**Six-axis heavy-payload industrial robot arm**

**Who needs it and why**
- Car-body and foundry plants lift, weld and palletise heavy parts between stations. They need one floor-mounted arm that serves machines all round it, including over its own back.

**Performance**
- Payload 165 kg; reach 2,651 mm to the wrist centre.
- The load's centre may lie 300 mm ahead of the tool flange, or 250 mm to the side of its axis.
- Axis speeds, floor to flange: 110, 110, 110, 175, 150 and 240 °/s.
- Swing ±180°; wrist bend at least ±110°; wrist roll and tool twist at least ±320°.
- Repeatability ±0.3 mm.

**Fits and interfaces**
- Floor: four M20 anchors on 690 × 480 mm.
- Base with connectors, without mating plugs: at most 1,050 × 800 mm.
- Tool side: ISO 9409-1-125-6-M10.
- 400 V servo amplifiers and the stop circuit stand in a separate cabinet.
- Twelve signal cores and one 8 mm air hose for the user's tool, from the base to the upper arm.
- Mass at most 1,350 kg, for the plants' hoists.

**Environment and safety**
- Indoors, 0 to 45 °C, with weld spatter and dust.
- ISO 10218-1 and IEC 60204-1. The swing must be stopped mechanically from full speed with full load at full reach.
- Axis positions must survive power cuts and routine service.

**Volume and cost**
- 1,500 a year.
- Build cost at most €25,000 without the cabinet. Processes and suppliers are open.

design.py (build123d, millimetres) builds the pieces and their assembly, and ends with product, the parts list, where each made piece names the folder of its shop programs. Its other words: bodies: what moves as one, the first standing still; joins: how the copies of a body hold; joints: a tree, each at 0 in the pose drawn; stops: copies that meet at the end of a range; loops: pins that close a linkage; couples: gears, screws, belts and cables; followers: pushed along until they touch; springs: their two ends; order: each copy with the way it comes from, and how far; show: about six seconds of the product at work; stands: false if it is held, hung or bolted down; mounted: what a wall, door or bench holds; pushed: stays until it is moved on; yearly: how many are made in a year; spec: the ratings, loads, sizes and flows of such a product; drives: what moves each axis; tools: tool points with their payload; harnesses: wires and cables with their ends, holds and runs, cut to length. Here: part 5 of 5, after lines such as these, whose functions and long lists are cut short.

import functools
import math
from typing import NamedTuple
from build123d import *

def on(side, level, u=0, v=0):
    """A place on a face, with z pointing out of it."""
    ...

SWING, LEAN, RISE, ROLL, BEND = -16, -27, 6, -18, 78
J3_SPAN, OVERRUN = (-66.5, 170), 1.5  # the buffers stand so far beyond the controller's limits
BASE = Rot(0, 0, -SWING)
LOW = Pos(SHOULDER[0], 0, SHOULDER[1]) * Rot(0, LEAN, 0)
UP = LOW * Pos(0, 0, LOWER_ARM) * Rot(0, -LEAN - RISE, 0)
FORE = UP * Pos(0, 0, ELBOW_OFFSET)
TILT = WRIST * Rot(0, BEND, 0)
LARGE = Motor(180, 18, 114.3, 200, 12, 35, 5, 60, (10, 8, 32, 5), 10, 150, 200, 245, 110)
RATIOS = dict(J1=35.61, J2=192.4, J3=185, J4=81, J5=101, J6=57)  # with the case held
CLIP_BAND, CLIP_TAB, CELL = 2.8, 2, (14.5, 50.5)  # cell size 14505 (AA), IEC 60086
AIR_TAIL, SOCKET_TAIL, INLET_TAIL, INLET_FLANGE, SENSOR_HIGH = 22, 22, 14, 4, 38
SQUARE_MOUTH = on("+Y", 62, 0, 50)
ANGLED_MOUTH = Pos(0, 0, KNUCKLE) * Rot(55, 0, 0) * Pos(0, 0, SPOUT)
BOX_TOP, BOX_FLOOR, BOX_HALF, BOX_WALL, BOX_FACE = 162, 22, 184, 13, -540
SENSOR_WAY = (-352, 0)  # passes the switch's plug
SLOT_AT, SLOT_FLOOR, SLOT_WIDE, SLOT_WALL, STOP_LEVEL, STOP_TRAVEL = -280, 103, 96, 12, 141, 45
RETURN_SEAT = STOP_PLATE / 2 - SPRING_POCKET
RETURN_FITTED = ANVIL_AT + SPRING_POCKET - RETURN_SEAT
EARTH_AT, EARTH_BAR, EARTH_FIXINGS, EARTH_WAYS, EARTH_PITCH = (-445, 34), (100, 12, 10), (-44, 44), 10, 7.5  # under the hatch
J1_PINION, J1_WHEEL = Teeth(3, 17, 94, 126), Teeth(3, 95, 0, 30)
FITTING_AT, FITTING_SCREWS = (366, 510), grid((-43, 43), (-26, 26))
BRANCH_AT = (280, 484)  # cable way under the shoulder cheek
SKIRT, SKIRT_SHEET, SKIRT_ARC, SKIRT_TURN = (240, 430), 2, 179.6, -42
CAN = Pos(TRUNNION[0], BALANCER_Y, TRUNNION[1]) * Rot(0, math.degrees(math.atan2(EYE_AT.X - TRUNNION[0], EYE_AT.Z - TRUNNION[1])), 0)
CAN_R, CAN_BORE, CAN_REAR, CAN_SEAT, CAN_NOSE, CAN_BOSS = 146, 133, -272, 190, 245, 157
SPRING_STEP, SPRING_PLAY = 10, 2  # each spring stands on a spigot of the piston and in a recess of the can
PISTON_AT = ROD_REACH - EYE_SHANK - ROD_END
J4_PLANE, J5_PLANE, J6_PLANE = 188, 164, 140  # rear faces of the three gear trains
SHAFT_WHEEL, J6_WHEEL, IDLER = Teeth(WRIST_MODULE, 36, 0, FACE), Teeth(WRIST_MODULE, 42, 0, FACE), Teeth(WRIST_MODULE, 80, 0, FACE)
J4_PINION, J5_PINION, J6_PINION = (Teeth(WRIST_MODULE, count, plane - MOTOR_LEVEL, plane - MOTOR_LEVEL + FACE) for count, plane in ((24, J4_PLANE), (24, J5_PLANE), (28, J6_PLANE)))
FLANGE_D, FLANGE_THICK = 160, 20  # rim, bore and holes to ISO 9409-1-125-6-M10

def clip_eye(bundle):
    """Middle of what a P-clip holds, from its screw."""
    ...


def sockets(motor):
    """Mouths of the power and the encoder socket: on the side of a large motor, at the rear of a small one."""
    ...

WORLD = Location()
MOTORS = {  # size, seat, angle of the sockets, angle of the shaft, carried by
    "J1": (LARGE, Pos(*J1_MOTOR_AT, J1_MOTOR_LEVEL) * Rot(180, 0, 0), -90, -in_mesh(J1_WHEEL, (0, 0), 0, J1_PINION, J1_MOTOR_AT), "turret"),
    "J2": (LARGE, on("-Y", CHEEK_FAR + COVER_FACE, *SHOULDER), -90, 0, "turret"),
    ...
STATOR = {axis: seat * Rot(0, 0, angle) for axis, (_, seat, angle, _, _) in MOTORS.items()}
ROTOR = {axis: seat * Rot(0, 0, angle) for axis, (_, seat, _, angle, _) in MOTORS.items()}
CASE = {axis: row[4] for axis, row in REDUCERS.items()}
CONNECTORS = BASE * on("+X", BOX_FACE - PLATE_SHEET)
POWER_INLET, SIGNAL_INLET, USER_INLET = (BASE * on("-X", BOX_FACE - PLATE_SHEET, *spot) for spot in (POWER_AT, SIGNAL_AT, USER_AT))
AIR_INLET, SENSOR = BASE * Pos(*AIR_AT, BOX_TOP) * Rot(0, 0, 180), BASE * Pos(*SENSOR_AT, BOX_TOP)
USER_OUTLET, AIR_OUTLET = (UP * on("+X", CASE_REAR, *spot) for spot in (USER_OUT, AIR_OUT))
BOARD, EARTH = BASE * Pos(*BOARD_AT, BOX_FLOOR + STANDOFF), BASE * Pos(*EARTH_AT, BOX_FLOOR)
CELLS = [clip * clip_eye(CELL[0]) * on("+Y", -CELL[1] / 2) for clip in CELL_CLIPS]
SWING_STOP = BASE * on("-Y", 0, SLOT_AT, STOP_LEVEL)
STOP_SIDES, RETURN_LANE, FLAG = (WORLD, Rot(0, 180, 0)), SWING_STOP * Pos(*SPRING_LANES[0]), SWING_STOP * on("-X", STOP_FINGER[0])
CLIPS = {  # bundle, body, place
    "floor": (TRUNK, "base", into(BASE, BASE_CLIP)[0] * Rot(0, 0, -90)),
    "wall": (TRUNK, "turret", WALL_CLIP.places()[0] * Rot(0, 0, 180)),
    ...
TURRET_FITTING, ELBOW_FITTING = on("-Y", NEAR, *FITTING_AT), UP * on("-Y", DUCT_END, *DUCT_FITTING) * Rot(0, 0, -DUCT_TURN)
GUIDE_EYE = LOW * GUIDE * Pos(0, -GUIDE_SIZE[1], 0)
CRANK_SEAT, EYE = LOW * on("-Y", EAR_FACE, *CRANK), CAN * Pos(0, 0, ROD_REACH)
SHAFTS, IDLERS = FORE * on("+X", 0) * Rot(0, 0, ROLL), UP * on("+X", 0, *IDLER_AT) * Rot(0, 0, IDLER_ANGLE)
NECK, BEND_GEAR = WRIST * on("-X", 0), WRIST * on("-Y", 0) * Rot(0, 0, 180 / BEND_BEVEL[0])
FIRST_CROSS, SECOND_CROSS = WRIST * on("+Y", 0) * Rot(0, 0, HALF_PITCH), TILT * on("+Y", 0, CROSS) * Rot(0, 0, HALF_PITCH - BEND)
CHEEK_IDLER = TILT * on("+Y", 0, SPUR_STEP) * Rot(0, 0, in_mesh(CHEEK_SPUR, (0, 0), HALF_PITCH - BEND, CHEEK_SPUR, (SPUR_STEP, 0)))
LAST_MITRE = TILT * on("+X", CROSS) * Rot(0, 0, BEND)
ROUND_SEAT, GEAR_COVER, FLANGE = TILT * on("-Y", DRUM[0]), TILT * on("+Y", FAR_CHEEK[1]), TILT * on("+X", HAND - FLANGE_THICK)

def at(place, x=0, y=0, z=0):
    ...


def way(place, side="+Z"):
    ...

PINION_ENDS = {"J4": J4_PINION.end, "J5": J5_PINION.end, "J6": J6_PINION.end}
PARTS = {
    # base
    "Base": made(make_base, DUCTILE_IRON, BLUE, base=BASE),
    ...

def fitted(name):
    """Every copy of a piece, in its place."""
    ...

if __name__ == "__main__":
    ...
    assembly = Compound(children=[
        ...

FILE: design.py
        *fitted("J3 motor rotor"),  # J3 motor rotor
        *fitted("J3 brake"),  # J3 brake
        *fitted("J3 encoder"),  # J3 encoder
        *fitted("J3 motor key"),  # J3 motor key
        *fitted("J3 motor screw"),  # J3 motor screw
        *fitted("J3 reducer case"),  # J3 reducer case
        *fitted("J3 reducer carrier"),  # J3 reducer carrier
        *fitted("J3 reducer input"),  # J3 reducer input
        *fitted("J3 main bearing"),  # J3 main bearing
        *fitted("J3 output seal"),  # J3 output seal
        *fitted("J3 case O-ring"),  # J3 case O-ring
        *fitted("J3 case screw"),  # J3 case screw
        *fitted("J3 carrier screw"),  # J3 carrier screw
        *fitted("Motor plate"),  # Motor plate
        *fitted("Motor plate washer"),  # Motor plate washer
        *fitted("Motor plate screw"),  # Motor plate screw
        *fitted("Motor plate dowel"),  # Motor plate dowel
        *fitted("J4 motor stator"),  # J4 motor stator
        *fitted("J4 motor rotor"),  # J4 motor rotor
        *fitted("J4 motor seal"),  # J4 motor seal
        *fitted("J4 brake"),  # J4 brake
        *fitted("J4 encoder"),  # J4 encoder
        *fitted("J4 motor key"),  # J4 motor key
        *fitted("J4 motor screw"),  # J4 motor screw
        *fitted("J5 motor stator"),  # J5 motor stator
        *fitted("J5 motor rotor"),  # J5 motor rotor
        *fitted("J5 motor seal"),  # J5 motor seal
        *fitted("J5 brake"),  # J5 brake
        *fitted("J5 encoder"),  # J5 encoder
        *fitted("J5 motor key"),  # J5 motor key
        *fitted("J5 motor screw"),  # J5 motor screw
        *fitted("J6 motor stator"),  # J6 motor stator
        *fitted("J6 motor rotor"),  # J6 motor rotor
        *fitted("J6 motor seal"),  # J6 motor seal
        *fitted("J6 brake"),  # J6 brake
        *fitted("J6 encoder"),  # J6 encoder
        *fitted("J6 motor key"),  # J6 motor key
        *fitted("J6 motor screw"),  # J6 motor screw
        *fitted("J4 pinion"),  # J4 pinion
        *fitted("J5 pinion"),  # J5 pinion
        *fitted("J6 pinion"),  # J6 pinion
        *fitted("Pinion washer"),  # Pinion washer
        *fitted("J4 pinion screw"),  # J4 pinion screw
        *fitted("J5 pinion screw"),  # J5 pinion screw
        *fitted("J6 pinion screw"),  # J6 pinion screw
        *fitted("Idler gear"),  # Idler gear
        *fitted("Idler pin"),  # Idler pin
        *fitted("Idler spacer"),  # Idler spacer
        *fitted("Idler sleeve"),  # Idler sleeve
        *fitted("J4 idler bearing inner ring"),  # J4 idler bearing inner ring
        *fitted("J4 idler bearing outer ring"),  # J4 idler bearing outer ring
        *fitted("J5 idler bearing inner ring"),  # J5 idler bearing inner ring
        *fitted("J5 idler bearing outer ring"),  # J5 idler bearing outer ring
        *fitted("Idler gear circlip"),  # Idler gear circlip
        *fitted("J4 gear"),  # J4 gear
        *fitted("J5 gear"),  # J5 gear
        *fitted("J6 gear"),  # J6 gear
        *fitted("J4 gear bearing inner ring"),  # J4 gear bearing inner ring
        *fitted("J4 gear bearing outer ring"),  # J4 gear bearing outer ring
        *fitted("J4 inner spacer"),  # J4 inner spacer
        *fitted("J4 outer spacer"),  # J4 outer spacer
        *fitted("J4 bore circlip"),  # J4 bore circlip
        *fitted("J4 hub circlip"),  # J4 hub circlip
        *fitted("J5 gear bearing inner ring"),  # J5 gear bearing inner ring
        *fitted("J5 gear bearing outer ring"),  # J5 gear bearing outer ring
        *fitted("J5 inner spacer"),  # J5 inner spacer
        *fitted("J5 outer spacer"),  # J5 outer spacer
        *fitted("J6 gear bearing inner ring"),  # J6 gear bearing inner ring
        *fitted("J6 gear bearing outer ring"),  # J6 gear bearing outer ring
        *fitted("J6 tail bearing inner ring"),  # J6 tail bearing inner ring
        *fitted("J6 tail bearing outer ring"),  # J6 tail bearing outer ring
        *fitted("Tail spring"),  # Tail spring
        *fitted("Gear case seal"),  # Gear case seal
        *fitted("J5 hub seal"),  # J5 hub seal
        *fitted("J6 hub seal"),  # J6 hub seal
        *fitted("J6 hub cap"),  # J6 hub cap
        *fitted("J4 shaft O-ring"),  # J4 shaft O-ring
        *fitted("J4 shaft"),  # J4 shaft
        *fitted("J5 shaft"),  # J5 shaft
        *fitted("J6 shaft"),  # J6 shaft
        *fitted("Forearm"),  # Forearm
        *fitted("Forearm washer"),  # Forearm washer
        *fitted("Forearm screw"),  # Forearm screw
        *fitted("Bulkhead seal"),  # Bulkhead seal
        *fitted("Joint dowel"),  # Joint dowel
        *fitted("Joint diamond pin"),  # Joint diamond pin
        *fitted("J4 reducer case"),  # J4 reducer case
        *fitted("J4 reducer carrier"),  # J4 reducer carrier
        *fitted("J4 reducer input"),  # J4 reducer input
        *fitted("J4 main bearing"),  # J4 main bearing
        *fitted("J4 output seal"),  # J4 output seal
        *fitted("J4 case O-ring"),  # J4 case O-ring
        *fitted("J4 case screw"),  # J4 case screw
        *fitted("J4 carrier screw"),  # J4 carrier screw
        *fitted("Wrist body"),  # Wrist body
        *fitted("Sealing cap"),  # Sealing cap
        *fitted("J5 bevel pinion"),  # J5 bevel pinion
        *fitted("Pinion front bearing inner ring"),  # Pinion front bearing inner ring
        *fitted("Pinion front bearing outer ring"),  # Pinion front bearing outer ring
        *fitted("Pinion rear bearing inner ring"),  # Pinion rear bearing inner ring
        *fitted("Pinion rear bearing outer ring"),  # Pinion rear bearing outer ring
        *fitted("Pinion circlip"),  # Pinion circlip
        *fitted("Pinion shim"),  # Pinion shim
        *fitted("Neck seal"),  # Neck seal
        *fitted("J5 bevel gear"),  # J5 bevel gear
        *fitted("J5 reducer case"),  # J5 reducer case
        *fitted("J5 reducer carrier"),  # J5 reducer carrier
        *fitted("J5 reducer input"),  # J5 reducer input
        *fitted("J5 main bearing"),  # J5 main bearing
        *fitted("J5 output seal"),  # J5 output seal
        *fitted("J5 case O-ring"),  # J5 case O-ring
        *fitted("J5 case screw"),  # J5 case screw
        *fitted("J5 carrier screw"),  # J5 carrier screw
        *fitted("Tilt housing"),  # Tilt housing
        *fitted("Tilt seal"),  # Tilt seal
        *fitted("Seal sleeve"),  # Seal sleeve
        *fitted("Tilt bearing inner ring"),  # Tilt bearing inner ring
        *fitted("Tilt bearing outer ring"),  # Tilt bearing outer ring
        *fitted("Round cover"),  # Round cover
        *fitted("Round cover screw"),  # Round cover screw
        *fitted("Coupling"),  # Coupling
        *fitted("Mitre shaft"),  # Mitre shaft
        *fitted("Mitre needle bearing"),  # Mitre needle bearing
        *fitted("Mitre shim"),  # Mitre shim
        *fitted("Mitre gear"),  # Mitre gear
        *fitted("Mitre bearing inner ring"),  # Mitre bearing inner ring
        *fitted("Mitre bearing outer ring"),  # Mitre bearing outer ring
        *fitted("Mitre spacer"),  # Mitre spacer
        *fitted("Mitre seal"),  # Mitre seal
        *fitted("Bevel shim"),  # Bevel shim
        *fitted("First cross bearing inner ring"),  # First cross bearing inner ring
        *fitted("First cross bearing outer ring"),  # First cross bearing outer ring
        *fitted("Second cross bearing inner ring"),  # Second cross bearing inner ring
        *fitted("Second cross bearing outer ring"),  # Second cross bearing outer ring
        *fitted("Cross circlip"),  # Cross circlip
        *fitted("Wrist spur"),  # Wrist spur
        *fitted("Spur washer"),  # Spur washer
        *fitted("Spur screw"),  # Spur screw
        *fitted("Shank screw"),  # Shank screw
        *fitted("Wrist idler"),  # Wrist idler
        *fitted("Wrist idler pin"),  # Wrist idler pin
        *fitted("Wrist idler bearing inner ring"),  # Wrist idler bearing inner ring
        *fitted("Wrist idler bearing outer ring"),  # Wrist idler bearing outer ring
        *fitted("Idler circlip"),  # Idler circlip
        *fitted("Wrist idler circlip"),  # Wrist idler circlip
        *fitted("Gear cover"),  # Gear cover
        *fitted("Gear cover screw"),  # Gear cover screw
        *fitted("J6 reducer case"),  # J6 reducer case
        *fitted("J6 reducer carrier"),  # J6 reducer carrier
        *fitted("J6 reducer input"),  # J6 reducer input
        *fitted("J6 main bearing"),  # J6 main bearing
        *fitted("J6 output seal"),  # J6 output seal
        *fitted("J6 case screw"),  # J6 case screw
        *fitted("J6 carrier screw"),  # J6 carrier screw
        *fitted("Tool flange"),  # Tool flange
        *fitted("Grease nipple"),  # Grease nipple
        *fitted("Pivot nipple"),  # Pivot nipple
        *fitted("Grease plug"),  # Grease plug
        *fitted("Trunk clip"),  # Trunk clip
        *fitted("Arm clip"),  # Arm clip
        *fitted("Branch clip"),  # Branch clip
        *fitted("Clip screw"),  # Clip screw
        *fitted("Turret fitting"),  # Turret fitting
        *fitted("Elbow fitting"),  # Elbow fitting
        *fitted("Fitting screw"),  # Fitting screw
        *fitted("Conduit guide"),  # Conduit guide
        *fitted("Conduit guard"),  # Conduit guard
        *fitted("Guard screw"),  # Guard screw
    ])


# ---------------------------------------------------------------- order of assembly
def copies(*names):
    """The copies of the pieces named; a name with its number is one copy."""
    return [copy for name in names for copy in ([f"{name}-{k + 1}" for k in range(len(PARTS[name].copies))] if name in PARTS else [name])]


def rings(bearing, k=1):
    return [f"{bearing} inner ring-{k}", f"{bearing} outer ring-{k}"]


def first(*names):
    return {"put": copies(*names)}


def stack(direction, travel, *layers):
    """Steps that bring one layer after another from the same side; a layer is a name, or a list of them."""
    return [{"put": copies(*([layer] if isinstance(layer, str) else layer)), "from": direction, "travel": travel} for layer in layers]


def each(travel, *names):
    """Steps that bring the copies in along their own axes."""
    ways = {}
    for copy in copies(*names):
        name, k = copy.rsplit("-", 1)
        ways.setdefault((name, *way(PARTS[name].copies[int(k) - 1][1])), []).append(copy)
    return [{"put": group, "from": list(key[1:]), "travel": travel} for key, group in ways.items()]


def threaded(name, frame, *moves):
    return {"put": copies(name), "path": [[b - a for a, b in zip(at(frame), at(frame, *move))] for move in moves]}


def swung_in(name, lift, middle):
    """Steps that bring each copy in from the side, toward a middle, and then along its axis."""
    offsets = [(place, (place.inverse() * middle).position) for _, place in PARTS[name].copies]
    return [threaded(copy, place, (0, 0, lift), tuple(Vector(offset.X, offset.Y).normalized() * -350)) for copy, (place, offset) in zip(copies(name), offsets)]


def group(name, *work):
    return {"group": name, "steps": list(work)}


def motor_group(axis, *layers):
    return group(f"{axis} motor", first(*[f"{axis} {part}" for part in ("motor stator", "motor rotor", "motor seal", "brake", "encoder") if f"{axis} {part}" in PARTS]),
                 *stack(way(ROTOR[axis], "+X"), 120, f"{axis} motor key"), *stack(way(ROTOR[axis]), 160, *layers))


def reducer(axis, *more):
    return [f"{axis} {part}" for part in ("reducer case", "reducer carrier", "main bearing", "output seal", "case O-ring", *more) if f"{axis} {part}" in PARTS]


def pad_steps(pad, k):
    return each(60, pad, *[copy for name in ("Pad sleeve", "Stop pad screw") for copy in copies(name)[2 * k:2 * k + 2]])


def cross_group(name, k, place):
    return group(f"{name} cross shaft", first(f"Mitre gear-{k}"), *stack(way(place), 70, f"Bevel shim-{k}", rings(f"{name} cross bearing", 1), rings(f"{name} cross bearing", 2)))


ABOVE, BELOW, NEAR_SIDE, FAR_SIDE = [0, 0, 1], [0, 0, -1], [0, -1, 0], [0, 1, 0]
AHEAD, BEHIND = way(UP, "+X"), way(UP, "-X")
CLIP_WAYS = (("Trunk clip-2", "Clip screw-2", ((0, -20, 0), (0, 0, -95), (-500, 0, 0))), ("Arm clip-1", "Clip screw-4", ((0, 0, 50), (0, 300, 0))),
             ("Arm clip-2", "Clip screw-5", ((0, 0, 20), (-240, 50, 20), (0, 0, 50), (-500, 0, 0))))
ORDER = [
    *[group(f"cell {k}", first(f"Cell clip-{k}"), *each(60, f"Backup cell-{k}")) for k in (1, 2, 3)],
    group("tube", first("Cable tube"), *stack(BELOW, 40, "Tube O-ring"), *each(40, "Tube liner")),
    group("swing stop", first("Swing stop"), *each(30, "Swing buffer", "Stop flag", "Flag screw"), *each(300, "Guide bar", "Spring rod", "Return spring", "Stop anvil")),
    group("foot", first("Base"), *stack(ABOVE, 200, "@tube", "Standoff"), *stack(BELOW, 120, "Tube circlip"), threaded("Battery board", BASE, (0, 0, 20), (10, 14, 0), (0, 0, 160)),
          *stack(ABOVE, 200, "Board screw", "@cell 1", "@cell 2", "@cell 3", "Cell clip screw", "Earth bar", "Earth washer", "Earth screw", "@swing stop", "Anvil screw",
                 "Zone switch", "Switch screw", "Air elbow-1"), *each(30, "Grease plug-12")),
    group("swing drive", first(*reducer("J1", "reducer input")), *stack(ABOVE, 80, "Centre gear", "Centre gear screw", rings("Centre bearing"))),
    group("column", first("Turret"), *stack(BELOW, 400, "Tube seal", "@swing drive", "J1 case screw", "@foot", "J1 carrier screw")),
    first("@column"),
    *[step for name in ("Anchor stud", "Anchor washer", "Anchor nut") for step in swung_in(name, 60, BASE)],
    motor_group("J1", "J1 pinion", "J1 pinion screw"),
    *stack(ABOVE, 600, "Motor seal-1", "@J1 motor", "J1 motor screw"),
    *each(30, "Grease nipple-1", "Grease plug-1"),
    *pad_steps("Stop pad-1", 0), *pad_steps("Stop pad-2", 1),
    *[group(f"{axis} reducer", first(*reducer(axis)), *stack(NEAR_SIDE, 30, f"Carrier cap-{k}")) for k, axis in ((1, "J2"), (2, "J3"))],
    *stack(FAR_SIDE, 300, "@J2 reducer", "J2 case screw"),
    threaded("Lower arm", WORLD, (0, -8, 0), (0, 0, 500)),
    motor_group("J2", "J2 reducer input", "Input gear screw-1"),
    *stack(FAR_SIDE, 300, "J2 carrier screw", "Shoulder cover", "Shoulder cover screw", "Motor seal-2", ["Grease nipple-2", "Grease plug-2"], "@J2 motor", "J2 motor screw"),

    group("plunger", first("Balancer rod"), *stack(way(CAN, "-Z"), 60, "Tail bush"), *stack(way(CAN), 560, "Piston")),
    group("cap", first("Balancer cap"), *stack(way(CAN), 40, "Guide tube")),
    group("eye", first("Rod eye"), *each(40, "Eye bearing")),
    group("balancer", first("Balancer can"), *each(60, "Nose bush", "Trunnion bearing"),
          *stack(way(CAN, "-Z"), 650, "Outer spring", "Inner spring", "@plunger", "@cap", "Balancer cap screw"), *stack(way(CAN), 60, "@eye"), *each(70, "Eye pin")),
    # The balancer is closed in a press; three jacking screws, which are tools and left out, hold its piston until the crank pin is in
    *stack(way(CAN, "-Z"), 600, "@balancer"), *each(100, "Trunnion pin", "Trunnion screw"),
    group("crank pin", first("Crank pin"), *stack(way(CRANK_SEAT, "+X"), 20, "Keeper plate")),
    *stack(NEAR_SIDE, 300, "@crank pin", "Keeper screw", "Pivot nipple"),

    motor_group("J3", "J3 reducer input", "Input gear screw-2"),
    *[motor_group(axis, f"{axis} pinion", f"Pinion washer-{k + 1}", f"{axis} pinion screw") for k, axis in enumerate(PINION_ENDS)],
    *[group(f"{axis} idler", first(f"Idler gear-{k}"), *stack(BEHIND, 30, rings(f"{axis} idler bearing"), f"Idler gear circlip-{k}")) for k, axis in ((1, "J4"), (2, "J5"))],
    group("roll gear", first("J4 gear"), *stack(BEHIND, 60, "J5 hub seal")),
    group("bend gear", first("J5 gear"), *stack(BEHIND, 30, "J6 hub seal"), *stack(AHEAD, 70, rings("J5 gear bearing", 1), "J5 inner spacer", "J5 outer spacer", rings("J5 gear bearing", 2))),
    group("twist gear", first("J6 gear"), *stack(AHEAD, 30, rings("J6 gear bearing")), *stack(BEHIND, 30, rings("J6 tail bearing"), "J6 hub cap")),

    # A tube through the case's nose backs the inner rings while the J4 gear is pressed in; the other gears slide in with their bearings.
    group("elbow", first("Elbow housing"),
          *stack(BEHIND, 420, "Idler pin", "Motor plate dowel", rings("J4 gear bearing", 2), "J4 outer spacer", "J4 inner spacer", rings("J4 gear bearing", 1), "J4 bore circlip",
                 "@roll gear", "@J4 idler", "Idler spacer", "@bend gear", "@J5 idler", "Idler sleeve", "@twist gear", "Tail spring", "Motor plate", "Motor plate washer", "Motor plate screw",
                 "@J4 motor", "J4 motor screw", "@J5 motor", "J5 motor screw", "@J6 motor", "J6 motor screw"),
          *stack(AHEAD, 80, "J4 hub circlip", "Gear case seal", "Joint dowel-1", "User socket-2", "Air elbow-2"),
          *each(70, "Grease nipple-3", "Grease plug-3", "Grease nipple-4", "Grease plug-4"), *pad_steps("Elbow pad-2", 3),
          *stack(NEAR_SIDE, 200, "@J3 reducer", "J3 case screw"), *stack(FAR_SIDE, 550, "Motor seal-3", "@J3 motor", "J3 motor screw")),
    *stack(FAR_SIDE, 180, "Joint diamond pin-1", "@elbow"), *stack(NEAR_SIDE, 80, "J3 carrier screw"),
    *each(40, "Grease plug-8", "Grease plug-9", "Grease plug-10", "Grease plug-11"), *pad_steps("Elbow pad-1", 2),
    *stack(AHEAD, 1100, "Forearm"), *swung_in("Forearm washer", 85, FORE), *swung_in("Forearm screw", 85, FORE), *each(30, "Grease nipple-5", "Grease plug-5"),
    group("outer tube", first("J4 shaft"), *stack(BEHIND, 60, "J4 shaft O-ring")),
    *stack(AHEAD, 1100, "@outer tube", "Bulkhead seal", reducer("J4", "reducer input"), "J4 case screw", "J5 shaft", "J6 shaft"),

    # The mitre shaft's ball bearing alone is tight on both rings, as both turn; a tube through the pinion's tail backs its inner ring while the shaft is pressed in.
    group("mitre shaft", first("Mitre shaft"), *stack(way(NECK), 70, "Mitre shim")),
    group("bend pinion", first("J5 bevel pinion"), *stack(way(NECK), 180, "Pinion shim", rings("Pinion front bearing")),
          *stack(way(NECK, "-Z"), 120, rings("Mitre bearing"), "Mitre spacer", "Mitre seal", "Mitre needle bearing", "@mitre shaft"), *stack(way(NECK), 140, "Coupling")),
    cross_group("First", 1, FIRST_CROSS), cross_group("Second", 2, SECOND_CROSS),
    group("cheek idler", first("Wrist idler"), *stack(way(CHEEK_IDLER), 30, rings("Wrist idler bearing"), "Wrist idler circlip")),
    group("bend drive", first(*reducer("J5", "reducer input")), *stack(way(BEND_GEAR, "-Z"), 60, "Bevel shim-4", "J5 bevel gear"), *each(70, "Shank screw-1")),
    group("turn drive", first(*reducer("J6", "reducer input")), *stack(way(LAST_MITRE, "-Z"), 70, "Bevel shim-3", "Mitre gear-3"), *each(40, "Shank screw-2")),
    group("wrist core", first("Wrist body"), *stack(AHEAD, 320, "@bend pinion"),
          *stack(BEHIND, 60, rings("Pinion rear bearing"), "Pinion circlip", "Neck seal"), *each(30, "Grease plug-13", "Grease plug-14"),
          *stack(AHEAD, 60, "Sealing cap"), *each(40, "Seal sleeve")),
    *stack(AHEAD, 140, "@wrist core"), *swung_in("J4 carrier screw", 50, FORE),
    threaded("Tilt housing", TILT, (0, 22, 0), (250, 0, 0)),
    *stack(way(TILT, "+Y"), 110, "Tilt seal", rings("Tilt bearing")),  # the bearing lines the fork up before the reducer's screws are tightened
    *stack(way(TILT, "-Y"), 150, "Joint diamond pin-2", "@bend drive", "J5 carrier screw", "J5 case screw", "Round cover", "Round cover screw", "Grease nipple-7"),
    *stack(way(TILT, "+Y"), 110, "@First cross shaft", "Cross circlip-1", "@Second cross shaft", "Cross circlip-2", "Wrist idler pin", "Wrist spur", "Spur washer", "Spur screw",
           "@cheek idler", "Idler circlip", "Gear cover", "Gear cover screw", ["Grease nipple-6", "Grease plug-6"]),
    *stack(way(FLANGE), 110, "Joint diamond pin-3", "@turn drive", "J6 carrier screw", "Tool flange", "J6 case screw", "Grease plug-15"), *each(15, "Grease plug-7"),

    threaded("Trunk clip-1", BASE, (0, 0, 40), (-80, -30, 0), (0, 0, 160)), *each(25, "Trunk clip-3", "Arm clip-3", "Branch clip"),
    *[threaded(clip, WORLD, *moves) for clip, _, moves in CLIP_WAYS],
    *stack(NEAR_SIDE, 120, ["Turret fitting", "Elbow fitting"], "Conduit guide-1", "Conduit guide-2", "Fitting screw", "Conduit guard", "Guard screw"),
    *[threaded(name, BASE, (0, 0, lift), (-300, 0, 0)) for name, lift in (("Clip screw-1", 160), ("Key way plug", 30))], *each(25, "Clip screw-3", "Clip screw-6", "Clip screw-7"),
    *[threaded(screw, WORLD, *moves) for _, screw, moves in CLIP_WAYS],
    group("connectors", first("Connector plate"), *stack(way(POWER_INLET), 50, ["Power inlet", "Signal inlet", "User socket-1"], "Inlet screw"),
          *stack(way(CONNECTORS), 40, "Socket nut")),
    *stack(way(POWER_INLET), 60, "@connectors", "Connector plate screw"), *stack(ABOVE, 40, "Battery lid", "Lid screw"),
    *[step for k, half in ((1, 0), (2, 180)) for step in stack(way(Rot(0, 0, SKIRT_TURN + half), "+X"), 400, f"Skirt-{k}")], *each(30, "Skirt screw"),
]


# ---------------------------------------------------------------- motion
def hinge(name, carrier, place, side="+Z", moves=None, span=None, pose=0):
    joint = {"name": name, "type": "hinge", "on": carrier, "moves": moves or name, "at": at(place), "axis": way(place, side)}
    return {**joint, "range": [end - pose for end in span]} if span else joint


def geared(follows, drive, ratio, follower, driver):
    return {"follows": follows, "drive": drive, "ratio": ratio, "between": [copies(follower)[0], copies(driver)[0]]}


def reduced(follows, axis, ratio):
    return {**geared(follows, axis, ratio, f"{axis} reducer input", f"{axis} reducer carrier"), "unit": True}


def pressed(*pairs, how="press"):
    return [[copy, host if "-" in host else f"{host}-1", how] for guest, host in pairs for copy in copies(guest)]


BODIES = {}
for piece, row in PARTS.items():
    for number, (carrier, _) in enumerate(row.copies):
        BODIES.setdefault(carrier, []).append(f"{piece}-{number + 1}")


# ---------------------------------------------------------------- wiring
# The controller stands in a cabinet of its own; its stop button opens the drives' contactor and drops the brakes.
# 400 V three-phase, from six servo amplifiers through the power inlet: J1 to J3 16.5 A on 4 mm2, J4 to J6 5.4 A on 1 mm2, in ETFE for 150 degrees.
# Earth comes in on the power inlet's leading contact, and goes by the earth bar to the base and to the leading contact of each motor's 5 + PE plug.
# 24 V, from six brake outputs through the power inlet: 1 A each on 0.5 mm2.
# 5 V and a serial pair for each encoder through the signal inlet: 0.15 A.
# 3.6 V, from the three cells through the battery board, on the third pair of each encoder's cable: keeps the turn counts.
# 24 V and two safety inputs through the signal inlet: the zone switch, which opens the stop circuit for as long as J1 stands beyond 181 degrees.
# Twelve cores and an 8 mm air hose run from the base to the upper arm for the user's tool.
# Whatever shares a sleeve with the motors' cores is a screened 600 V torsion cable (IEC 60204-1, 13.1.3).
# The screens of encoders and switch go to the cabinet's earth on poles 29 to 35 of the signal inlet, those of the user's cables to the earth bar.
# The harness is made and tested whole, with its plugs, and drawn in from the base. Most of it lies in closed sleeves or conduit.
# It is laid free of twist at J1 = 0: 300 degrees a metre at each end of the swing, on single cores and thin cables.
def lead_out(copy, kind, place, z=0, side="+Z", **more):
    return {"on": copy, "by": kind, "at": at(place, z=z), "out": way(place, side), **more}


def held(copy, place, side="+Z"):
    return {"by": copy, "at": at(place), "along": way(place, side)}


def breakout(frame, spot, side):
    return {"at": at(frame, *spot), "along": way(frame, side)}


def points(frame, *spots):
    return [at(frame, *spot) for spot in spots]


def axis_wires(k, axis):
    size, amps = ("4 mm2", 16.5) if MOTORS[axis][0] is LARGE else ("1 mm2", 5.4)
    cores = (("U", 1, size, "red", amps), ("V", 2, size, "white", amps), ("W", 6, size, "black", amps), ("brake +24V", 4, "0.5 mm2", "brown", 1), ("brake 0V", 5, "0.5 mm2", "blue", 1))
    return [*[[f"{axis} {net}", f"power.{5 * k + pole}", f"{axis} power.{pin}", f"{section} flex ETFE 600 V {colour}", load] for pole, (net, pin, section, colour, load) in enumerate(cores, 1)],
            ["PE", f"earth.{k + 2}", f"{axis} power.PE", f"{size} flex ETFE 600 V green-yellow"],
            *[[net, source, f"jackets.{tail}", f"0.25 mm2 flex {colour}", load] for net, source, tail, _, colour, load in encoder_cores(k, axis)]]


def encoder_cores(k, axis):
    """Three twisted pairs and the screen's drain wire: net, where it starts, its place at the jacket's end, pin at the encoder, colour, amps."""
    cores = [(f"{axis} {net}", f"signal.{4 * k + pole}", 0.15) for pole, net in enumerate(("encoder 0V", "encoder +5V", "data +", "data -"), 1)]
    cores += [(f"BAT{k // 2 + 1}", f"backup.{2 * k + 1}", 0.001), ("GND", f"backup.{2 * k + 2}", 0.001), (f"{axis} screen", f"signal.{30 + k}", 0)]
    return [(net, source, str(7 * k + pin), str(pin), CORE_COLOURS[pin - 1], load) for pin, (net, source, load) in enumerate(cores, 1)]


def motor_plug(axis, kind):
    motor, name = MOTORS[axis][0], f"{axis} {kind}"
    more = {"exit": ANGLED_PLUGS[name]} if name in ANGLED_PLUGS else {}
    power, encoder = (STATOR[axis] * mouth for mouth in sockets(motor))
    if kind == "encoder":
        return lead_out(f"{axis} encoder-1", "M12 8", encoder, keyed=f"marker sleeve {axis}", **more)
    return lead_out(f"{axis} motor stator-1", "M23 6" if motor is LARGE else "M17 6", power, keyed=f"coding {axis}", **more)


def sleeved(*via):
    return {"via": list(via), "cover": "sleeve"}


CORE_COLOURS = ("white", "brown", "green", "yellow", "grey", "pink", "black")  # after DIN 47100; the last is the sleeve on the screen's drain wire
CLIP_COPIES = copies("Trunk clip", "Arm clip", "Branch clip")
ANGLED_PLUGS = {"J1 power": [1, 0, 0], "J1 encoder": way(Rot(0, 135, 0)), "J3 power": way(UP), "J3 encoder": way(UP * Rot(45, 0, 0)),
                "J4 encoder": way(UP * Rot(60, 0, 0)), "J5 encoder": way(UP * Rot(45, 0, 0)), "J6 power": NEAR_SIDE, "J6 encoder": NEAR_SIDE}
HARNESSES = [{
    "name": "Internal harness", "after": "Conduit guide-1",
    "ends": {
        "power": lead_out("Connector plate-1", "heavy-duty 40", POWER_INLET, -INLET_TAIL, "-Z", drawn="Power inlet-1", amps=40),
        "signal": lead_out("Connector plate-1", "heavy-duty 42", SIGNAL_INLET, -INLET_TAIL, "-Z", drawn="Signal inlet-1", amps=10),
        "user in": lead_out("Connector plate-1", "M23 16", USER_INLET, -SOCKET_TAIL, "-Z", drawn="User socket-1"),
        "user out": lead_out("Motor plate-1", "M23 16", USER_OUTLET, -SOCKET_TAIL, "-Z", drawn="User socket-2"),
        "air in": lead_out("Air elbow-1", "fitting", AIR_INLET, -AIR_TAIL, "-Z"),
        "air out": lead_out("Air elbow-2", "fitting", AIR_OUTLET, -AIR_TAIL, "-Z"),
        "switch": lead_out("Zone switch-1", "M12 5", BASE * Pos(*SENSOR_WAY, BOX_TOP), side="-Z"),
        "earth": lead_out("Earth bar-1", "ferrule", EARTH * on("+Y", EARTH_BAR[1] / 2, 0, EARTH_BAR[2] / 2), row=way(EARTH, "+X"), pitch=EARTH_PITCH),
        "jackets": {"by": "strip", **breakout(BASE * Pos(-440, -68, 92) * Rot(0, 0, 48) * Rot(0, 8, 0), (0, 0, 0), "+X")},  # where the encoder cables' jackets end
        "backup": {"board": "Battery board-1", "ref": "J4"},
        **{f"{axis} {kind}": motor_plug(axis, kind) for axis in MOTORS for kind in ("power", "encoder")}},
    "holds": {
        **{name: {**held(clip, place * clip_eye(bundle), "+Y"), "after": screw} for (name, (bundle, _, place)), clip, screw in zip(CLIPS.items(), CLIP_COPIES, copies("Clip screw"))},
        "lower fitting": held("Turret fitting-1", TURRET_FITTING * SQUARE_MOUTH * Pos(0, 0, -8)),
        "upper fitting": held("Elbow fitting-1", ELBOW_FITTING * ANGLED_MOUTH * Pos(0, 0, -8)),
        "shoulder": breakout(WORLD, (80, 222, 590), "-Z"),
        "upper fan": breakout(UP, (-50, -156, 171), "-X"),
        "lower fan": breakout(UP, (-165, -155, -70), "-Z")},
    "runs": [
        sleeved("power", 260, "floor"), sleeved("signal", 105, "jackets"), sleeved("backup", 75, "jackets"), sleeved("jackets", 150, "floor"),
        sleeved("user in", 280, "floor"), ["air in", 190, "floor"], ["earth", 125, "floor"], ["signal", 260, "switch"],
        sleeved("floor", 940, *points(BASE, (-170, 12, 34), (-55, 0, 50), (0, 0, 150), (0, 0, 400)), "wall"),
        sleeved("wall", 340, [40, 55, 760], [48, 120, 795], "cover"),
        sleeved("cover", 114, "shoulder"),
        sleeved("shoulder", 265, [85, 270, 510], [50, 315, 540], "J1 power"),
        sleeved("shoulder", 345, [95, 265, 510], [70, 285, 580], "J1 encoder"),
        sleeved("shoulder", 350, [140, 262, 490], [230, 285, 480], "J2 power"),
        sleeved("shoulder", 430, [130, 290, 490], [250, 375, 520], "J2 encoder"),
        sleeved("shoulder", 220, [110, 232, 495], "far deck"),
        sleeved("far deck", 385, [262, 198, 478], *[[BRANCH_AT[0], y, BRANCH_AT[1]] for y in (150, 90, 30)], "near deck"),
        sleeved("near deck", 345, [FITTING_AT[0], -250, 490], [FITTING_AT[0], -335, 505], "lower fitting"),
        {"via": ["lower fitting", 1650, [361, -380, 674], [306, -380, 851], at(GUIDE_EYE, z=-60), at(GUIDE_EYE, z=60),
                 *points(LOW, (-20, -420, 663), (0, -500, 850), (60, -510, 1000), (130, -470, 1110)), "upper fitting"], "cover": "conduit 41"},
        sleeved("upper fitting", 380, *points(UP, (184, -345, 176), (175, -250, 180), (125, -195, 188)), "elbow top"),
        sleeved("elbow top", 63, "upper fan"),
        sleeved("upper fan", 125, "J6 power"),
        sleeved("upper fan", 215, *points(UP, (-130, -115, 175)), "J6 encoder"),
        sleeved("upper fan", 235, *points(UP, (-122, -122, 138)), "J3 power"),
        sleeved("upper fan", 265, *points(UP, (-100, -90, 118)), "J3 encoder"),
        sleeved("upper fan", 240, *points(UP, (-135, -160, 118)), "elbow rear"),
        sleeved("elbow rear", 71, "lower fan"),
        sleeved("lower fan", 135, "J4 power"),
        sleeved("lower fan", 145, "J4 encoder"),
        sleeved("lower fan", 245, *points(UP, (-185, -60, -150)), "J5 power"),
        sleeved("lower fan", 255, *points(UP, (-150, -50, -122)), "J5 encoder"),
        ["lower fan", 355, *points(UP, (-80, -172, -190)), "user out"],
        ["lower fan", 390, *points(UP, (-90, -172, -222)), "air out"]],
    "wires": [
        *[wire for k, axis in enumerate(MOTORS) for wire in axis_wires(k, axis)],
        ["PE", "power.PE", "earth.1", "6 mm2 flex 600 V green-yellow"],
        *[["PE", source, f"earth.{way_in}", "0.75 mm2 flex 600 V green-yellow"] for way_in, source in enumerate(("signal.PE", "user in.7", "user in.14"), 8)]],
    "cables": [
        *[{"kind": "6x0.25 screened 600 V robot cable, twisted pairs", "from": "jackets", "to": f"{axis} encoder", "cores": [[net, *rest] for net, _, *rest in encoder_cores(k, axis)]}
          for k, axis in enumerate(MOTORS)],
        {"kind": "4x0.25 screened 600 V robot cable", "from": "signal", "to": "switch",
         "cores": [[net, str(24 + pin), str(pin), colour, 0.05] for pin, (net, colour) in enumerate(
             (("zone +24V", "brown"), ("overrun A", "white"), ("zone 0V", "blue"), ("overrun B", "black"), ("zone screen", "grey")), 1)]},
        *[{"kind": "6x0.25 screened 600 V robot cable", "from": "user in", "to": "user out",  # pins 7 and 14 are the screens
           "cores": [[f"user {pin}" if pin % 7 else "PE", str(pin), str(pin), colour, 1 if pin % 7 else 0] for pin, colour in enumerate(CORE_COLOURS, start)]} for start in (1, 8)],
        {"kind": "PU air hose", "d": 8, "from": "air in", "to": "air out"}]},
    *[{"name": f"Cell lead {k}", "after": "Cell clip screw-3",
       "ends": {"cell": lead_out(f"Backup cell-{k}", "lead", cell, CELL[1]), "board": {"board": "Battery board-1", "ref": f"J{k}"}},
       "runs": [["cell", 55, "board"]],
       "wires": [[f"CELL{k}", "cell.1", "board.1", "AWG24 red", 0.001], ["GND", "cell.2", "board.2", "AWG24 black", 0.001]]} for k, cell in enumerate(CELLS, 1)]]

product = {
    "name": "Six-axis heavy-payload industrial robot arm, 165 kg",
    "yearly": 1500,
    "pieces": {name: row.entry for name, row in PARTS.items()},
    "bodies": BODIES,
    "joins": [
        # The screwed faces of covers, motors and carriers that close a grease room take liquid gasket, which is not drawn
        # Bushes, the round dowel and the spring pin are sold oversize, and drawn at the size of their holes
        *pressed(("Tube seal", "Turret"), ("Motor seal-1", "Turret"), ("Motor seal-2", "Shoulder cover"), ("Motor seal-3", "Elbow housing"),
                 ("Guide tube", "Balancer cap"), ("Nose bush", "Balancer can"), ("Tail bush", "Balancer rod"), ("Trunnion bearing", "Balancer can"), ("Eye bearing", "Rod eye"),
                 ("Idler pin", "Elbow housing"), ("Motor plate dowel", "Elbow housing"), ("Gear case seal", "Elbow housing"), ("Sealing cap", "Wrist body"),
                 ("Wrist idler pin", "Tilt housing"), ("Carrier cap-1", "J2 reducer carrier"), ("Carrier cap-2", "J3 reducer carrier"), ("Eye pin", "Rod eye"),
                 ("Bulkhead seal", "Forearm"), ("Cable tube", "Base"), ("J5 hub seal", "J4 gear"), ("J6 hub seal", "J5 gear"),
                 ("J6 hub cap", "J6 gear"), ("Neck seal", "Wrist body"), ("Mitre seal", "J5 bevel pinion"), ("Mitre needle bearing", "J5 bevel pinion"), ("Coupling", "Mitre shaft"),
                 ("Tilt seal", "Tilt housing"), ("Seal sleeve", "Wrist body"), ("Piston", "Balancer rod"), ("Swing buffer", "Swing stop"),
                 ("Joint dowel", "Elbow housing"), *zip(copies("Joint diamond pin"), ("Lower arm", "Wrist body", "Tilt housing"))),
        *pressed(("Pinion circlip", "J5 bevel pinion"), ("Cross circlip-1", "Wrist body"), ("Cross circlip-2", "Tilt housing"), ("Idler circlip", "Wrist idler pin"),
                 ("Tube circlip", "Cable tube"), ("Wrist idler circlip", "Wrist idler"), ("J4 bore circlip", "Elbow housing"), ("J4 hub circlip", "J4 gear"),
                 *zip(copies("Idler gear circlip"), copies("Idler gear")), ("Tube liner", "Cable tube"), how="snap"),
        *pressed(*zip(copies("Backup cell"), copies("Cell clip")), how="clamp"),
        *pressed(*[(f"{bearing} bearing inner ring", shaft) for bearing, shaft in (
            ("Centre", "Centre gear"), ("J4 gear", "J4 gear"), ("J5 gear", "J5 gear"), ("J6 gear", "J6 gear"), ("J6 tail", "J6 gear"), ("Pinion front", "J5 bevel pinion"),
            ("Pinion rear", "J5 bevel pinion"), ("Mitre", "Mitre shaft"), ("First cross", "Mitre gear-1"), ("Second cross", "Mitre gear-2"))]),
        *pressed(*[(f"{bearing} bearing outer ring", housing) for bearing, housing in (
            ("J4 idler", "Idler gear-1"), ("J5 idler", "Idler gear-2"), ("Wrist idler", "Wrist idler"), ("Tilt", "Tilt housing"), ("Mitre", "J5 bevel pinion"))])],
    "joints": [
        # The ranges are the controller's; J1, J2 and J3 have buffers behind them.
        hinge("J1", "base", CASE["J1"], moves="turret", span=(-180, 180), pose=SWING),
        hinge("J2", "turret", CASE["J2"], moves="lower arm", span=(-60, 76), pose=LEAN),
        hinge("J3", "lower arm", CASE["J3"], "-Z", "upper arm", J3_SPAN, RISE + LEAN),
        hinge("J4", "upper arm", CASE["J4"], "-Z", "wrist", (-360, 360), ROLL),
        hinge("J5", "wrist", CASE["J5"], "-Z", "hand", (-125, 125), BEND),
        hinge("J6", "hand", CASE["J6"], moves="flange", span=(-360, 360)),
        hinge("can", "turret", CAN, "+Y", span=(-25, 9)),
        {"name": "rod", "type": "slide", "on": "can", "moves": "rod", "at": at(CAN, z=CAN_NOSE), "axis": way(CAN), "range": [-12, 134]},
        {"name": "swing stop", "type": "slide", "on": "base", "moves": "swing stop", "at": at(SWING_STOP), "axis": way(SWING_STOP), "range": [-STOP_TRAVEL, STOP_TRAVEL]},
        hinge("J1 input", "turret", CASE["J1"]),
        *[hinge(f"{axis} rotor", row[-1].replace("_", " "), ROTOR[axis]) for axis, row in MOTORS.items()],
        hinge("J4 shaft", "upper arm", SHAFTS * Pos(0, 0, J4_PLANE)),
        hinge("J5 shaft", "wrist", NECK, "-Z"),  # its rear end runs in the J4 gear
        hinge("J6 shaft", "wrist", NECK, "-Z"),  # it runs in the J5 shaft, on the same axis
        hinge("J4 idler", "upper arm", IDLERS * Pos(0, 0, J4_PLANE)),
        hinge("J5 idler", "upper arm", IDLERS * Pos(0, 0, J5_PLANE)),
        hinge("J5 input", "hand", BEND_GEAR),  # counted against the reducer's case; it runs in the carrier, on the same axis
        hinge("first cross", "wrist", FIRST_CROSS),
        hinge("cheek idler", "hand", CHEEK_IDLER),
        hinge("second cross", "hand", SECOND_CROSS),
        hinge("J6 input", "flange", LAST_MITRE)],  # counted against the reducer's case; it runs in the carrier, on the same axis
    "stops": [{"joint": "swing stop", "at": end, "between": [f"Swing buffer-{k}", f"Stop anvil-{k}"]} for k, end in ((1, STOP_TRAVEL), (2, -STOP_TRAVEL))],
    "followers": [{"joint": "swing stop", "between": ["Swing stop-1", "Turret-1"], "pushed": True}],
    "loops": [{"between": ["rod", "lower arm"], "at": at(EYE), "axis": FAR_SIDE}],
    "couples": [
        reduced("J1 input", "J1", -RATIOS["J1"]),
        geared("J1 rotor", "J1 input", J1_WHEEL.count / J1_PINION.count, "J1 pinion", "Centre gear"),
        reduced("J2 rotor", "J2", -RATIOS["J2"]),
        reduced("J3 rotor", "J3", -RATIOS["J3"]),
        reduced("J4 shaft", "J4", RATIOS["J4"]),
        geared("J4 idler", "J4 shaft", -SHAFT_WHEEL.count / IDLER.count, "Idler gear-1", "J4 gear"),
        geared("J4 rotor", "J4 idler", -IDLER.count / J4_PINION.count, "J4 pinion", "Idler gear-1"),
        reduced("J5 input", "J5", RATIOS["J5"]),
        geared("J5 shaft", "J5 input", 1 - 1 / RATIOS["J5"], "J5 bevel pinion", "J5 bevel gear"),  # 1 to 1, less the case's own turn
        geared("J5 idler", "J5 shaft", -SHAFT_WHEEL.count / IDLER.count, "Idler gear-2", "J5 gear"),  # the turn of J4 adds to that of the shaft
        geared("J5 rotor", "J5 idler", -IDLER.count / J5_PINION.count, "J5 pinion", "Idler gear-2"),
        reduced("J6 input", "J6", -RATIOS["J6"]),
        geared("second cross", "J6 input", 1 / RATIOS["J6"] - 1, "Mitre gear-2", "Mitre gear-3"),  # 1 to 1, less the case's own turn
        geared("cheek idler", "second cross", -1, "Wrist idler", "Wrist spur-2"),
        geared("first cross", "cheek idler", -1, "Wrist spur-1", "Wrist idler"),  # the turn of J5, which carries the idler round, adds to it
        geared("J6 shaft", "first cross", 1, "Mitre shaft", "Mitre gear-1"),
        geared("J6 rotor", "J6 shaft", -J6_WHEEL.count / J6_PINION.count, "J6 pinion", "J6 gear")],  # the turn of J4 adds to that of the shaft
    "springs": [{"copy": f"{name} spring-1", "from": ["rod", at(CAN, z=PISTON_AT + step)], "to": ["can", at(CAN, z=CAN_SEAT + step)]} for name, step in (("Outer", 0), ("Inner", SPRING_STEP))]
    + [{"copy": f"Return spring-{k}", "from": ["swing stop", at(RETURN_LANE * side, z=RETURN_SEAT)], "to": ["base", at(RETURN_LANE * side, z=RETURN_SEAT + RETURN_FITTED)]}
       for k, side in enumerate(STOP_SIDES, 1)],
    "drives": [{"joint": axis, "by": copies(f"{axis} motor stator", f"{axis} motor rotor"), "rated": rated, "peak": peak, "speed": speed, "brake": True, **({"with": other} if other else {})}
               for axis, rated, peak, speed, other in (("J1", 3100, 7800, 110, None), ("J2", 4350, 10900, 110, None), ("J3", 3700, 9300, 110, None),
                                                       ("J4", 921, 2200, 175, None), ("J5", 921, 2400, 150, "J4"), ("J6", 490, 1200, 240, "J5"))],  # the J6 motor turns with J4 as well
    "tools": [{"on": "Tool flange-1", "at": at(FLANGE, z=FLANGE_THICK), "payload_kg": 165}],
    "harnesses": HARNESSES,
    "order": ORDER,
    "show": [
        {"move": {"J1": -35, "J2": 62, "J3": 22, "J4": 18, "J5": -22}, "seconds": 1.4},
        {"move": {"J6": 90}, "seconds": 0.5},
        {"move": {"J2": 15, "J3": 25, "J5": 28}, "seconds": 0.9},
        {"move": {"J1": 65, "J4": 108, "J5": -100, "J6": -90}, "seconds": 1.3},
        {"move": {"J2": 75, "J3": 45, "J4": 18, "J5": -12}, "seconds": 1.1},
        {"move": {"J1": 0, "J2": 0, "J3": 0, "J4": 0, "J5": 0, "J6": 0}, "seconds": 1.3}],
    "stands": False,
    "mounted": copies("Anchor stud", "Base"),  # the studs go on into the floor as bonded anchors
    "spec": {"grams": 1100000, "volts": 400, "mates": [["Tool flange-1", "PCD 125"]],
             "flows": [{"of": "air", "bar": 5, "in": at(AIR_INLET, -22, 0, 18), "out": at(AIR_OUTLET, -22, 0, 18), "bore": 4}]},
}
